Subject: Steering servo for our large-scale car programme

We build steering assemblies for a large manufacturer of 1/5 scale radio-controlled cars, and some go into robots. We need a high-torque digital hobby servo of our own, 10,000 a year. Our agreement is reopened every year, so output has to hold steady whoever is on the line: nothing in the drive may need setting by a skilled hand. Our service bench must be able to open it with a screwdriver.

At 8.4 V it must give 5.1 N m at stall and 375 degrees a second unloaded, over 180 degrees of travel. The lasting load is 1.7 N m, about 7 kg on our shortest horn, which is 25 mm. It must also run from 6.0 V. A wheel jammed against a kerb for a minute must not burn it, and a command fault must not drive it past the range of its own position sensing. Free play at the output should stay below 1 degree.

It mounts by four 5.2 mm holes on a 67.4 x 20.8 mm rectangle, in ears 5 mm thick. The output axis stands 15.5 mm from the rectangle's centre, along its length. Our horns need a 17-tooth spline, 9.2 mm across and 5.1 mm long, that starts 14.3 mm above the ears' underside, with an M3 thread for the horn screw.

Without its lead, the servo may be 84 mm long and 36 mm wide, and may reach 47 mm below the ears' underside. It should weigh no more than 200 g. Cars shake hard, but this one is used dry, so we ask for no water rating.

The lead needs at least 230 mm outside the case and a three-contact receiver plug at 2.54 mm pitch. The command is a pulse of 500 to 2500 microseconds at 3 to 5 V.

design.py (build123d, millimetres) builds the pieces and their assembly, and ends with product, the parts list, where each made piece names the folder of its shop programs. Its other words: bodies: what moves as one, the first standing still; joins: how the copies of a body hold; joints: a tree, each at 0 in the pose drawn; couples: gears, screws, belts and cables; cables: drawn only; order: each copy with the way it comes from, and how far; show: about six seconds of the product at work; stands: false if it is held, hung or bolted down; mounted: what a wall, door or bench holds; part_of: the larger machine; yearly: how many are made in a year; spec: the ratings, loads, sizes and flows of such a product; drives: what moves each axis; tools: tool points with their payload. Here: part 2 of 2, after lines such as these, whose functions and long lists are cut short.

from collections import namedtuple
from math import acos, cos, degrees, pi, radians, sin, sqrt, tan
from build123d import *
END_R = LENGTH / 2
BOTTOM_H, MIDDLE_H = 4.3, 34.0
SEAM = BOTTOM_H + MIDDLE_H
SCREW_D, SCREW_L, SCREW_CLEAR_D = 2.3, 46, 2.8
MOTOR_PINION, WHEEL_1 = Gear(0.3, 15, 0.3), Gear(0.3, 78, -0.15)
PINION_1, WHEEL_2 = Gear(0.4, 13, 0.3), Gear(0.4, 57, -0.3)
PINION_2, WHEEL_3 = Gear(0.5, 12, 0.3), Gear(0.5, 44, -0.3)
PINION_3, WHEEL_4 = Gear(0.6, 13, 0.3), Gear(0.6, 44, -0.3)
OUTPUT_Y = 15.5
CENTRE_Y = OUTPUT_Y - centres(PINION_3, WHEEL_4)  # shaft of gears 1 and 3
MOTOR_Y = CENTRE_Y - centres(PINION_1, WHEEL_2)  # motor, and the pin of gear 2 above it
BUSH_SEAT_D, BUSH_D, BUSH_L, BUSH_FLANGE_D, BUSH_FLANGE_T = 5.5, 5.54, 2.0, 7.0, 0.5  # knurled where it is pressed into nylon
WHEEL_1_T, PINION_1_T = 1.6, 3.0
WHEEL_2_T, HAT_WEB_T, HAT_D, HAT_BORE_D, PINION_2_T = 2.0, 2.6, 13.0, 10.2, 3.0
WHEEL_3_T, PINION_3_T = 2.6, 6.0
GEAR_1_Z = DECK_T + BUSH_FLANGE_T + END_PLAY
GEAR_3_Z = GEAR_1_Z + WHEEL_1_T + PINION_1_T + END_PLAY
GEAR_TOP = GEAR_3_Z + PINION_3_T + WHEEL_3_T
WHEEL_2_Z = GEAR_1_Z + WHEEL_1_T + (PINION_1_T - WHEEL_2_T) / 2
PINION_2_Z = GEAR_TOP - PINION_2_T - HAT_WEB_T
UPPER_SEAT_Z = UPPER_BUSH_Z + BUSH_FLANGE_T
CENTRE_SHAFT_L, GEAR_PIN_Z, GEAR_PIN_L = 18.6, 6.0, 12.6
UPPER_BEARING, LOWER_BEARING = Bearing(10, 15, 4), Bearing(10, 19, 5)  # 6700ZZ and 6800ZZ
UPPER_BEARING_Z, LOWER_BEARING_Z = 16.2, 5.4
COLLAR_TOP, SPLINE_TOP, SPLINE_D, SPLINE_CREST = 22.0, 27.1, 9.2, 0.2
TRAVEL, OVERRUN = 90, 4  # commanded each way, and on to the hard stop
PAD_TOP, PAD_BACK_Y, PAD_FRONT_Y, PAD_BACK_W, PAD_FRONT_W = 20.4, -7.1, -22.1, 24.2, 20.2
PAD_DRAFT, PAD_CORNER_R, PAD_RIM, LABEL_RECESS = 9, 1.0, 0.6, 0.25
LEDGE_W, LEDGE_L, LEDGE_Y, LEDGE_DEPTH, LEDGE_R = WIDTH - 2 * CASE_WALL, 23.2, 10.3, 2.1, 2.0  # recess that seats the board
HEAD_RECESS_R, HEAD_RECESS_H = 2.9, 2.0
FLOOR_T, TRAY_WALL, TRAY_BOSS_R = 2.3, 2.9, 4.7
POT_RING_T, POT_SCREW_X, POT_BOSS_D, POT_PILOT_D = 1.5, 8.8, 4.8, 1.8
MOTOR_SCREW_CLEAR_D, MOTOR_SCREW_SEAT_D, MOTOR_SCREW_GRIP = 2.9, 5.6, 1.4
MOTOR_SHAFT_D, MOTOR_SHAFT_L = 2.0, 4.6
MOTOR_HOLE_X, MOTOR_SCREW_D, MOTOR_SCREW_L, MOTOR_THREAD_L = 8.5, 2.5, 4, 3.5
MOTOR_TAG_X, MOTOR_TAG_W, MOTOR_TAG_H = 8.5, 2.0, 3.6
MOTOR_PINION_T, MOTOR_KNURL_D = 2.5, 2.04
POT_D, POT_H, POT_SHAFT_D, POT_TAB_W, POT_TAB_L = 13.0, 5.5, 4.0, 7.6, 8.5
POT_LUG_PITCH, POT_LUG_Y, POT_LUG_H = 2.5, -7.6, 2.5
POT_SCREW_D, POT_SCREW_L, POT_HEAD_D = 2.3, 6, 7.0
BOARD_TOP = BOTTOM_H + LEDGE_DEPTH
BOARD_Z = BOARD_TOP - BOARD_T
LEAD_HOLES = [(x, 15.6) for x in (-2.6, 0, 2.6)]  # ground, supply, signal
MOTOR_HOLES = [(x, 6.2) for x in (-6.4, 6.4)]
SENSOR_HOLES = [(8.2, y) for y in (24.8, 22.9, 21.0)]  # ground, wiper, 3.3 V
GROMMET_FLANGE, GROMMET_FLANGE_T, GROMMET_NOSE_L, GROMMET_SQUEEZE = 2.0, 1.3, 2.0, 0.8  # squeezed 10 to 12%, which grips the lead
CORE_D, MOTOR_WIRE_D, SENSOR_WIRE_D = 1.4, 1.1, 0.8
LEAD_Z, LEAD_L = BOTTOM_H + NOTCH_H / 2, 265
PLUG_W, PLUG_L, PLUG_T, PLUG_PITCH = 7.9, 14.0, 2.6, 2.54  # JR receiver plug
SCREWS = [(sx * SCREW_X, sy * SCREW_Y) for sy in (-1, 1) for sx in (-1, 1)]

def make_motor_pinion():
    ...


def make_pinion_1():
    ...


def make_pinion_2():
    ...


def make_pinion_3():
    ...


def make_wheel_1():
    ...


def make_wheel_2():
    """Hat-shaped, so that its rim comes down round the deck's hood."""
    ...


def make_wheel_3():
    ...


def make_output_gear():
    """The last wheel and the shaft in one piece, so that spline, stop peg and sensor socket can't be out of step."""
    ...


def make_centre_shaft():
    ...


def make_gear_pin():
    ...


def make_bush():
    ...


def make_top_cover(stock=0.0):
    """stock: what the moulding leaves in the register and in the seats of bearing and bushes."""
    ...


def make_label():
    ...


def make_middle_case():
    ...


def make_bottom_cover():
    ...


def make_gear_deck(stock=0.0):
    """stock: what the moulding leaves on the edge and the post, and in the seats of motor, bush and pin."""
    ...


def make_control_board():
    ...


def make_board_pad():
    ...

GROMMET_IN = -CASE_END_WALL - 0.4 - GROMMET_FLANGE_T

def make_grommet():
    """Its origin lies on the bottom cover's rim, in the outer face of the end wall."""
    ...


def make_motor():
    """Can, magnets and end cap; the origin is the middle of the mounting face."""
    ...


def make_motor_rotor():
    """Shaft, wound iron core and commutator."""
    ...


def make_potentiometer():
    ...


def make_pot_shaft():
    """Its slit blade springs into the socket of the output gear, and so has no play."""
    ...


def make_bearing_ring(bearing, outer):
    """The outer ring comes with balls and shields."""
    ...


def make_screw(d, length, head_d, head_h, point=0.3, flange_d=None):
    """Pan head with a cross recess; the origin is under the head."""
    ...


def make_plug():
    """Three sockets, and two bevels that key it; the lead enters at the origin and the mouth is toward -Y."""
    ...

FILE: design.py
# ======== Where the gears stand


def meshed(turn, gear, other, toward):
    """The turn at which the other gear, lying in the direction toward, meshes with this one."""
    return toward + 180 + 180 / other.teeth - (turn - toward) * gear.teeth / other.teeth


OUTPUT_TURN = 90  # neutral: the stop peg points away from the motor
GEAR_3_TURN = meshed(OUTPUT_TURN, WHEEL_4, PINION_3, -90)
GEAR_2_TURN = meshed(GEAR_3_TURN, WHEEL_3, PINION_2, -90)
GEAR_1_TURN = meshed(GEAR_2_TURN, WHEEL_2, PINION_1, 90)
MOTOR_TURN = meshed(GEAR_1_TURN, WHEEL_1, MOTOR_PINION, -90)


def in_bay(y, z, turn=0.0, x=0.0, flipped=False):
    return Pos(x, y, SEAM + z) * Rot(Z=turn) * Rot(X=180 * flipped)


# ======== Wires

EXIT_Y, EXIT_R, LAP_X, LAP_R = END_R + GROMMET_NOSE_L, 5.6, 31.0, 9.0
LAP_Y = EXIT_Y + EXIT_R - LAP_R
LAP_RUN = (LEAD_L - (LAP_X - EXIT_R) - pi * EXIT_R / 2 - 4.5 * pi * LAP_R) / 4.25
PLUG_Y = LAP_Y - LAP_RUN / 4


def lead_core(k):
    """Core k of the three, from its hole in the board to the plug."""
    aside, (hole_x, hole_y), run, rise = (k - 1) * CORE_D, LEAD_HOLES[k], 4.8, 4.5
    way = [((hole_x, hole_y, BOARD_TOP), (0, 0, 1)),
           (((hole_x + aside) / 2, hole_y + run, BOARD_TOP + rise), (0, 1, 0)),
           ((aside, END_R + GROMMET_IN, LEAD_Z), (0, 1, 0)),
           ((aside, EXIT_Y, LEAD_Z), (0, 1, 0)),
           ((EXIT_R, EXIT_Y + EXIT_R - aside, LEAD_Z), (1, 0, 0))]
    r, low = LAP_R - aside, LAP_Y - LAP_RUN
    lap = [((LAP_X, LAP_Y + r), (1, 0)), ((LAP_X + r, LAP_Y), (0, -1)), ((LAP_X + r, low), (0, -1)),
           ((LAP_X, low - r), (-1, 0)), ((LAP_X - r, low), (0, 1)), ((LAP_X - r, LAP_Y), (0, 1))]
    laps = lap * 2 + lap[:2]
    for n, (at, heading) in enumerate(laps):
        way.append(((*at, LEAD_Z + (PLUG_T / 2 - LEAD_Z) * n / (len(laps) - 1)), (*heading, 0)))
    return way + [((LAP_X + LAP_R - (k - 1) * PLUG_PITCH, PLUG_Y, PLUG_T / 2), (0, -1, 0))]


def motor_wire(k):
    """From a tag of the motor up into the board, in a meander on the bottom cover's floor that lets the board be folded out."""
    (x, y), side, low = MOTOR_HOLES[k], 2 * k - 1, FLOOR_T + MOTOR_WIRE_D / 2 + 0.1
    meander = [(5, -11, -1, 0), (1.5, -7.5, 0, 1), (5, -4, 1, 0), (10.6, 0, 0, 1), (abs(x) + 2.6, y - 2.6, -1, 1)]
    return [((side * MOTOR_TAG_X, MOTOR_Y + MOTOR_TAG_W / 2, low + 0.2), (0, 1, 0)),
            *[((side * at_x, at_y, low), (side * to_x, to_y, 0)) for at_x, at_y, to_x, to_y in meander],
            ((x, y, BOARD_Z), (-side * 0.3, 0.3, 1))]


def sensor_wire(k):
    """From a lug of the potentiometer once round the bay and down to the board, which so comes right out of the case to be soldered."""
    (x, y), lug_z = SENSOR_HOLES[k], SEAM - POT_H - POT_LUG_H
    lug_y, z = OUTPUT_Y + POT_LUG_Y, lug_z - 5.6 + 1.2 * k
    return [(((1 - k) * POT_LUG_PITCH, lug_y, lug_z), (0, 0, -1)),
            ((-6, lug_y, z), (-1, 0, 0)),
            ((-12, OUTPUT_Y, z - 1.5), (0, 1, -0.2)),
            ((-4, y, z - 4), (1, 0, -0.2)),
            ((x, y, BOARD_TOP + 5), (0, 0, -1)),
            ((x, y, BOARD_TOP), (0, 0, -1))]


def cable(d, colour, way):
    return {"d": d, "finish": colour + " plastic", "through": [["case", list(at), list(heading)] for at, heading in way]}


if __name__ == "__main__":
    bush = make_bush()
    case_screw = make_screw(SCREW_D, SCREW_L, 4.4, 1.9, point=1.8)
    motor_screw = make_screw(MOTOR_SCREW_D, MOTOR_SCREW_L, 5.0, 2.1)
    sensor_screw = make_screw(POT_SCREW_D, POT_SCREW_L, 4.2, 1.8, point=0.8, flange_d=POT_HEAD_D)
    assembly = Compound(children=[
        Location((0, 0, 0)) * make_bottom_cover(),  # Bottom cover-1
        Location((0, 0, BOTTOM_H)) * make_middle_case(),  # Middle case-1
        Location((0, 0, SEAM)) * make_top_cover(),  # Top cover-1
        Location((0, 0, SEAM + PAD_TOP - LABEL_RECESS)) * make_label(),  # Label-1
        Location((0, 0, SEAM)) * make_gear_deck(),  # Gear deck-1
        *[Location((x, y, HEAD_RECESS_H), (180, 0, 0)) * case_screw for x, y in SCREWS],  # Case screw
        in_bay(MOTOR_Y, 0) * make_motor(),  # Motor-1
        in_bay(MOTOR_Y, 0) * make_motor_rotor(),  # Motor rotor-1
        *[in_bay(MOTOR_Y, MOTOR_SCREW_GRIP, x=x) * motor_screw for x in (-MOTOR_HOLE_X, MOTOR_HOLE_X)],  # Motor screw
        in_bay(MOTOR_Y, MOTOR_SHAFT_L - MOTOR_PINION_T, MOTOR_TURN) * make_motor_pinion(),  # Motor pinion-1
        in_bay(CENTRE_Y, 0) * bush,  # Bush-1
        in_bay(CENTRE_Y, UPPER_SEAT_Z + BUSH_L, flipped=True) * bush,  # Bush-2
        in_bay(MOTOR_Y, UPPER_SEAT_Z + BUSH_L, flipped=True) * bush,  # Bush-3
        in_bay(CENTRE_Y, 0) * make_centre_shaft(),  # Centre shaft-1
        in_bay(MOTOR_Y, GEAR_PIN_Z) * make_gear_pin(),  # Gear pin-1
        in_bay(CENTRE_Y, GEAR_1_Z, GEAR_1_TURN) * make_wheel_1(),  # First wheel-1
        in_bay(CENTRE_Y, GEAR_1_Z, GEAR_1_TURN) * make_pinion_1(),  # First pinion-1
        in_bay(MOTOR_Y, WHEEL_2_Z, GEAR_2_TURN) * make_wheel_2(),  # Second wheel-1
        in_bay(MOTOR_Y, PINION_2_Z, GEAR_2_TURN) * make_pinion_2(),  # Second pinion-1
        in_bay(CENTRE_Y, GEAR_TOP, GEAR_3_TURN, flipped=True) * make_wheel_3(),  # Third wheel-1
        in_bay(CENTRE_Y, GEAR_TOP, GEAR_3_TURN, flipped=True) * make_pinion_3(),  # Third pinion-1
        in_bay(OUTPUT_Y, 0, OUTPUT_TURN) * make_output_gear(),  # Output gear-1
        in_bay(OUTPUT_Y, UPPER_BEARING_Z) * make_bearing_ring(UPPER_BEARING, outer=False),  # Upper bearing inner ring-1
        in_bay(OUTPUT_Y, UPPER_BEARING_Z) * make_bearing_ring(UPPER_BEARING, outer=True),  # Upper bearing outer ring-1
        in_bay(OUTPUT_Y, LOWER_BEARING_Z) * make_bearing_ring(LOWER_BEARING, outer=False),  # Lower bearing inner ring-1
        in_bay(OUTPUT_Y, LOWER_BEARING_Z) * make_bearing_ring(LOWER_BEARING, outer=True),  # Lower bearing outer ring-1
        in_bay(OUTPUT_Y, 0) * make_potentiometer(),  # Potentiometer-1
        in_bay(OUTPUT_Y, 0, OUTPUT_TURN) * make_pot_shaft(),  # Potentiometer shaft-1
        *[in_bay(OUTPUT_Y, -POT_H, x=x, flipped=True) * sensor_screw for x in (-POT_SCREW_X, POT_SCREW_X)],  # Sensor screw
        Location((0, 0, BOARD_Z)) * make_control_board(),  # Control board-1
        Location((0, LEDGE_Y, FLOOR_T)) * make_board_pad(),  # Board pad-1
        Location((0, END_R, BOTTOM_H)) * make_grommet(),  # Grommet-1
        Location((LAP_X + LAP_R, PLUG_Y, 0)) * make_plug(),  # Plug-1
    ])

UP, DOWN = [0, 0, 1], [0, 0, -1]
NYLON = {"material": "PA6-GF30", "finish": "#2b2b2d plastic"}
LIGHT_GEAR = {"material": "aluminium 7075-T6", "finish": "#55565a anodised aluminium"}
STEEL_GEAR = {"material": "case-hardening steel 16MnCr5", "finish": "blackened steel"}
PIN = {"material": "bearing steel 100Cr6", "finish": "steel"}
MOTOR = "brushed DC motor, can 24.4 x 32, knurled 2 mm shaft, 8.4 V, 18400 rpm, 37 mN m and 9.0 A stalled"
POT = "rotary potentiometer 5 kohm, 13 mm, 220 degrees, with slit blade shaft"
UPPER, LOWER = "ball bearing 6700ZZ 10x15x4", "ball bearing 6800ZZ 10x19x5"
STALL_TORQUE, RATED_TORQUE, SPEED = 5.1, 1.7, 375  # N m, N m and degrees a second at 8.4 V


def hinge(name, y, z, **more):
    return {"name": name, "type": "hinge", "on": "case", "moves": name, "at": [0, y, SEAM + z], "axis": UP, **more}


def mesh(follower, driver, pinion, wheel, between):
    return {"follows": follower, "drive": driver, "ratio": -wheel.teeth / pinion.teeth, "between": between}


def put(*copies, way=UP, travel=30):
    return {"put": list(copies), "from": way, "travel": travel}


def group(name, first, *steps):
    return {"group": name, "steps": [{"put": first}, *steps]}


product = {
    "name": "Digital servo",
    "yearly": 10000,
    "part_of": "radio-controlled car or robot",
    "stands": False,
    "mounted": ["Top cover-1"],
    "pieces": {
        "Top cover": {"folder": "top_cover", **NYLON},
        "Middle case": {"folder": "middle_case", "material": "aluminium 6063-T6", "finish": "#e4e8e8 anodised aluminium"},
        "Bottom cover": {"folder": "bottom_cover", **NYLON},
        "Gear deck": {"folder": "gear_deck", **NYLON},
        "Label": {"folder": "label", "material": "PET", "finish": "#a8956c plastic"},
        "Motor pinion": {"folder": "motor_pinion", "material": "brass C360", "finish": "brass"},
        "First wheel": {"folder": "first_wheel", **LIGHT_GEAR},
        "First pinion": {"folder": "first_pinion", **STEEL_GEAR},
        "Second wheel": {"folder": "second_wheel", **LIGHT_GEAR},
        "Second pinion": {"folder": "second_pinion", **STEEL_GEAR},
        "Third wheel": {"folder": "third_wheel", **STEEL_GEAR},
        "Third pinion": {"folder": "third_pinion", **STEEL_GEAR},
        "Output gear": {"folder": "output_gear", **STEEL_GEAR, "finish": "#c0bab4 steel", "inside": "#3a3638 steel"},  # blackened, then its end is ground bright
        "Centre shaft": {"folder": "centre_shaft", **PIN},
        "Gear pin": {"folder": "gear_pin", **PIN},
        "Bush": {"folder": "bush", "material": "brass C360", "finish": "brass"},
        "Control board": {"folder": "control_board", "material": "FR4", "finish": "red plastic"},
        "Board pad": {"folder": "board_pad", "material": "silicone", "finish": "grey rubber"},
        "Grommet": {"folder": "grommet", "material": "rubber NBR", "finish": "black rubber"},
        "Motor": {"bought": MOTOR, "material": "steel", "finish": "zinc steel", "grams": 38,
                  "threads": [{"male": False, "d": MOTOR_SCREW_D, "pitch": 0.45, "from": [x, 0, 0], "to": [x, 0, -MOTOR_THREAD_L]} for x in (-MOTOR_HOLE_X, MOTOR_HOLE_X)]},
        "Motor rotor": {"bought": MOTOR, "material": "steel", "finish": "steel", "grams": 19},
        "Potentiometer": {"bought": POT, "material": "PBT", "finish": "#1f4d3a plastic", "grams": 1.6},
        "Potentiometer shaft": {"bought": POT, "material": "acetal", "finish": "black plastic", "grams": 0.4},
        "Upper bearing inner ring": {"bought": UPPER, "material": "steel", "finish": "steel", "grams": 0.7},
        "Upper bearing outer ring": {"bought": UPPER, "material": "steel", "finish": "steel", "grams": 1.2},
        "Lower bearing inner ring": {"bought": LOWER, "material": "steel", "finish": "steel", "grams": 1.6},
        "Lower bearing outer ring": {"bought": LOWER, "material": "steel", "finish": "steel", "grams": 3.6},
        "Case screw": {"bought": "TAPPING 2.3x46", "finish": "blackened steel"},
        "Motor screw": {"bought": "ISO7045 M2.5x4"},  # set with thread locker, which isn't listed
        "Sensor screw": {"bought": "washer-head tapping screw PWA 2.3x6", "material": "steel", "finish": "nickel steel", "grams": 0.35,
                         "threads": [{"male": True, "d": POT_SCREW_D, "pitch": -0.9, "from": [0, 0, 0], "to": [0, 0, -POT_SCREW_L]}]},
        "Plug": {"bought": "JR servo plug, 3 pins at 2.54, crimped on 20 AWG", "material": "PA6", "finish": "black plastic", "grams": 0.5},
    },
    "bodies": {
        "case": ["Middle case-1"],
        "output": ["Output gear-1", "Upper bearing inner ring-1", "Lower bearing outer ring-1", "Potentiometer shaft-1"],
        "gear 3": ["Third wheel-1", "Third pinion-1"],
        "gear 2": ["Second wheel-1", "Second pinion-1"],
        "gear 1": ["First wheel-1", "First pinion-1"],
        "rotor": ["Motor rotor-1", "Motor pinion-1"],
    },
    "joins": [
        ["Label-1", "Top cover-1", "glue"],
        ["Bush-1", "Gear deck-1", "press"],
        ["Bush-2", "Top cover-1", "press"],
        ["Bush-3", "Top cover-1", "press"],
        ["Gear pin-1", "Gear deck-1", "press"],
        ["Motor pinion-1", "Motor rotor-1", "press"],
        ["First pinion-1", "First wheel-1", "press"],
        ["Second pinion-1", "Second wheel-1", "press"],
        ["Third pinion-1", "Third wheel-1", "press"],
        ["Upper bearing outer ring-1", "Top cover-1", "press"],
        ["Lower bearing outer ring-1", "Output gear-1", "press"],
    ],
    "joints": [
        hinge("output", OUTPUT_Y, UPPER_BEARING_Z, range=[-TRAVEL, TRAVEL]),  # the controller's range; the stop peg meets its lugs further on
        hinge("gear 3", CENTRE_Y, GEAR_3_Z + PINION_3_T / 2),
        hinge("gear 2", MOTOR_Y, PINION_2_Z + HAT_WEB_T),
        hinge("gear 1", CENTRE_Y, GEAR_1_Z + WHEEL_1_T),
        hinge("rotor", MOTOR_Y, 0),
    ],
    "couples": [
        mesh("gear 3", "output", PINION_3, WHEEL_4, ["Third pinion-1", "Output gear-1"]),
        mesh("gear 2", "gear 3", PINION_2, WHEEL_3, ["Second pinion-1", "Third wheel-1"]),
        mesh("gear 1", "gear 2", PINION_1, WHEEL_2, ["First pinion-1", "Second wheel-1"]),
        mesh("rotor", "gear 1", MOTOR_PINION, WHEEL_1, ["Motor pinion-1", "First wheel-1"]),
    ],
    # Winding 0.93 ohm, bridge and shunt 0.02, lead and plug 0.03 would pass 8.6 A; the board holds a stall to 7.0 A and 28.8 mN m. 283 to 1 at 73%, greased, makes that 5.9 N m; 5.1 needs 63%
    "drives": [{"joint": "output", "by": ["Motor-1", "Motor rotor-1"], "rated": RATED_TORQUE, "peak": STALL_TORQUE, "speed": SPEED, "brake": False}],
    "tools": [{"on": "Output gear-1", "at": [0, OUTPUT_Y, SEAM + SPLINE_TOP], "payload_kg": 7}],
    # Supply: 6.0 to 8.4 V from the receiver's two-cell pack, by the plug and the red and brown cores to J1: 2.2 A at the rated load, 7.0 A at most.
    # By the shunt R5, R6, U1 limits the motor to 7.0 A, in a reversal too, and a stall to 2.5 A after 2 s, which is within the plug's lasting 3 A.
    # Cut-out: U1 switches the bridge off after 60 s of stall, until the command turns back, and at 85 C, until it has cooled to 75 C.
    # 3.3 V rail: regulator U2 on the board, 10 mA, for the controller U1 and the potentiometer.
    # Command: pulses of 500 to 2500 microseconds, 3 to 5 V, by the orange core to J1 and U1. U1's program isn't part of this design.
    # Motor: bridge Q1 to Q4 (8 and 4 milliohm, 15 A lasting), each gate on its own output of the drivers U3 and U4, by two wires from J2.
    # Potentiometer: 3.3 V, wiper and ground by the red, white and black wires from J3; the wiper goes to U1's converter.
    # There is no brake, fan or stop button: the servo stops when its supply is cut.
    "cables": [
        *[cable(CORE_D, colour, lead_core(k)) for k, colour in enumerate(("brown", "red", "orange"))],
        *[cable(MOTOR_WIRE_D, colour, motor_wire(k)) for k, colour in enumerate(("black", "red"))],
        *[cable(SENSOR_WIRE_D, colour, sensor_wire(k)) for k, colour in enumerate(("black", "white", "red"))],
    ],
    "order": [
        {"put": ["Middle case-1"]},
        group("motor", ["Motor-1", "Motor rotor-1"], put("Motor pinion-1", travel=6)),
        group("first gear", ["First wheel-1"], put("First pinion-1", travel=4)),
        # Gear 1 slides straight in under the hood and is pinned by its shaft; then the motor rises into its pilot
        group("deck", ["Gear deck-1"], put("Bush-1", travel=12), put("Gear pin-1", travel=8),
              put("Potentiometer-1", "Potentiometer shaft-1", way=DOWN, travel=22), put("Sensor screw-1", "Sensor screw-2", way=DOWN, travel=10),
              put("@first gear", way=[1, 0, 0], travel=32), put("Centre shaft-1", travel=22),
              put("@motor", way=DOWN, travel=12), put("Motor screw-1", "Motor screw-2", travel=20)),
        put("@deck", travel=40),
        group("second gear", ["Second wheel-1"], put("Second pinion-1", travel=5)),
        put("@second gear", travel=18),
        group("output shaft", ["Output gear-1"], put("Lower bearing inner ring-1", "Lower bearing outer ring-1", way=DOWN, travel=7)),
        put("@output shaft", travel=16),  # stop peg at mid travel, on to the blade of the centred potentiometer
        group("third gear", ["Third wheel-1"], put("Third pinion-1", way=DOWN, travel=5)),
        put("@third gear", travel=22),
        group("cover", ["Top cover-1"], put("Bush-2", "Bush-3", way=DOWN, travel=22),
              put("Upper bearing inner ring-1", "Upper bearing outer ring-1", way=DOWN, travel=22)),
        put("@cover", travel=32),  # teeth, bores and bushes have synthetic gear grease, which isn't drawn
        put("Control board-1", way=DOWN, travel=20),
        put("Grommet-1", way=DOWN, travel=10),
        put("Plug-1", travel=10),
        group("bottom", ["Bottom cover-1"], put("Board pad-1", travel=8)),
        put("@bottom", way=DOWN, travel=8),
        put(*[f"Case screw-{k}" for k in range(1, 5)], way=DOWN, travel=49),
        put("Label-1", travel=10),
    ],
    "show": [
        {"move": {"output": TRAVEL}, "seconds": 1.2},
        {"move": {"output": -TRAVEL}, "seconds": 2},
        {"move": {"output": TRAVEL / 2}, "seconds": 1.4},
        {"move": {"output": -TRAVEL / 2}, "seconds": 0.9},
        {"move": {"output": 0}, "seconds": 0.6},
    ],
    # The watts are the peak, 7.0 A at 8.4 V, borne for 2 s; the rated load takes 18 W, and wants pauses in still air
    "spec": {"grams": 185, "volts": 8.4, "watts": 59, "mates": [["Output gear-1", "M3"]],
             "loads": [{"joint": "output", "newton_metres": STALL_TORQUE},
                       {"on": "Output gear-1", "newtons": 204, "way": [1, 0, 0], "at": [0, OUTPUT_Y, SEAM + (COLLAR_TOP + SPLINE_TOP) / 2]}]},  # a 25 mm horn at stall
}
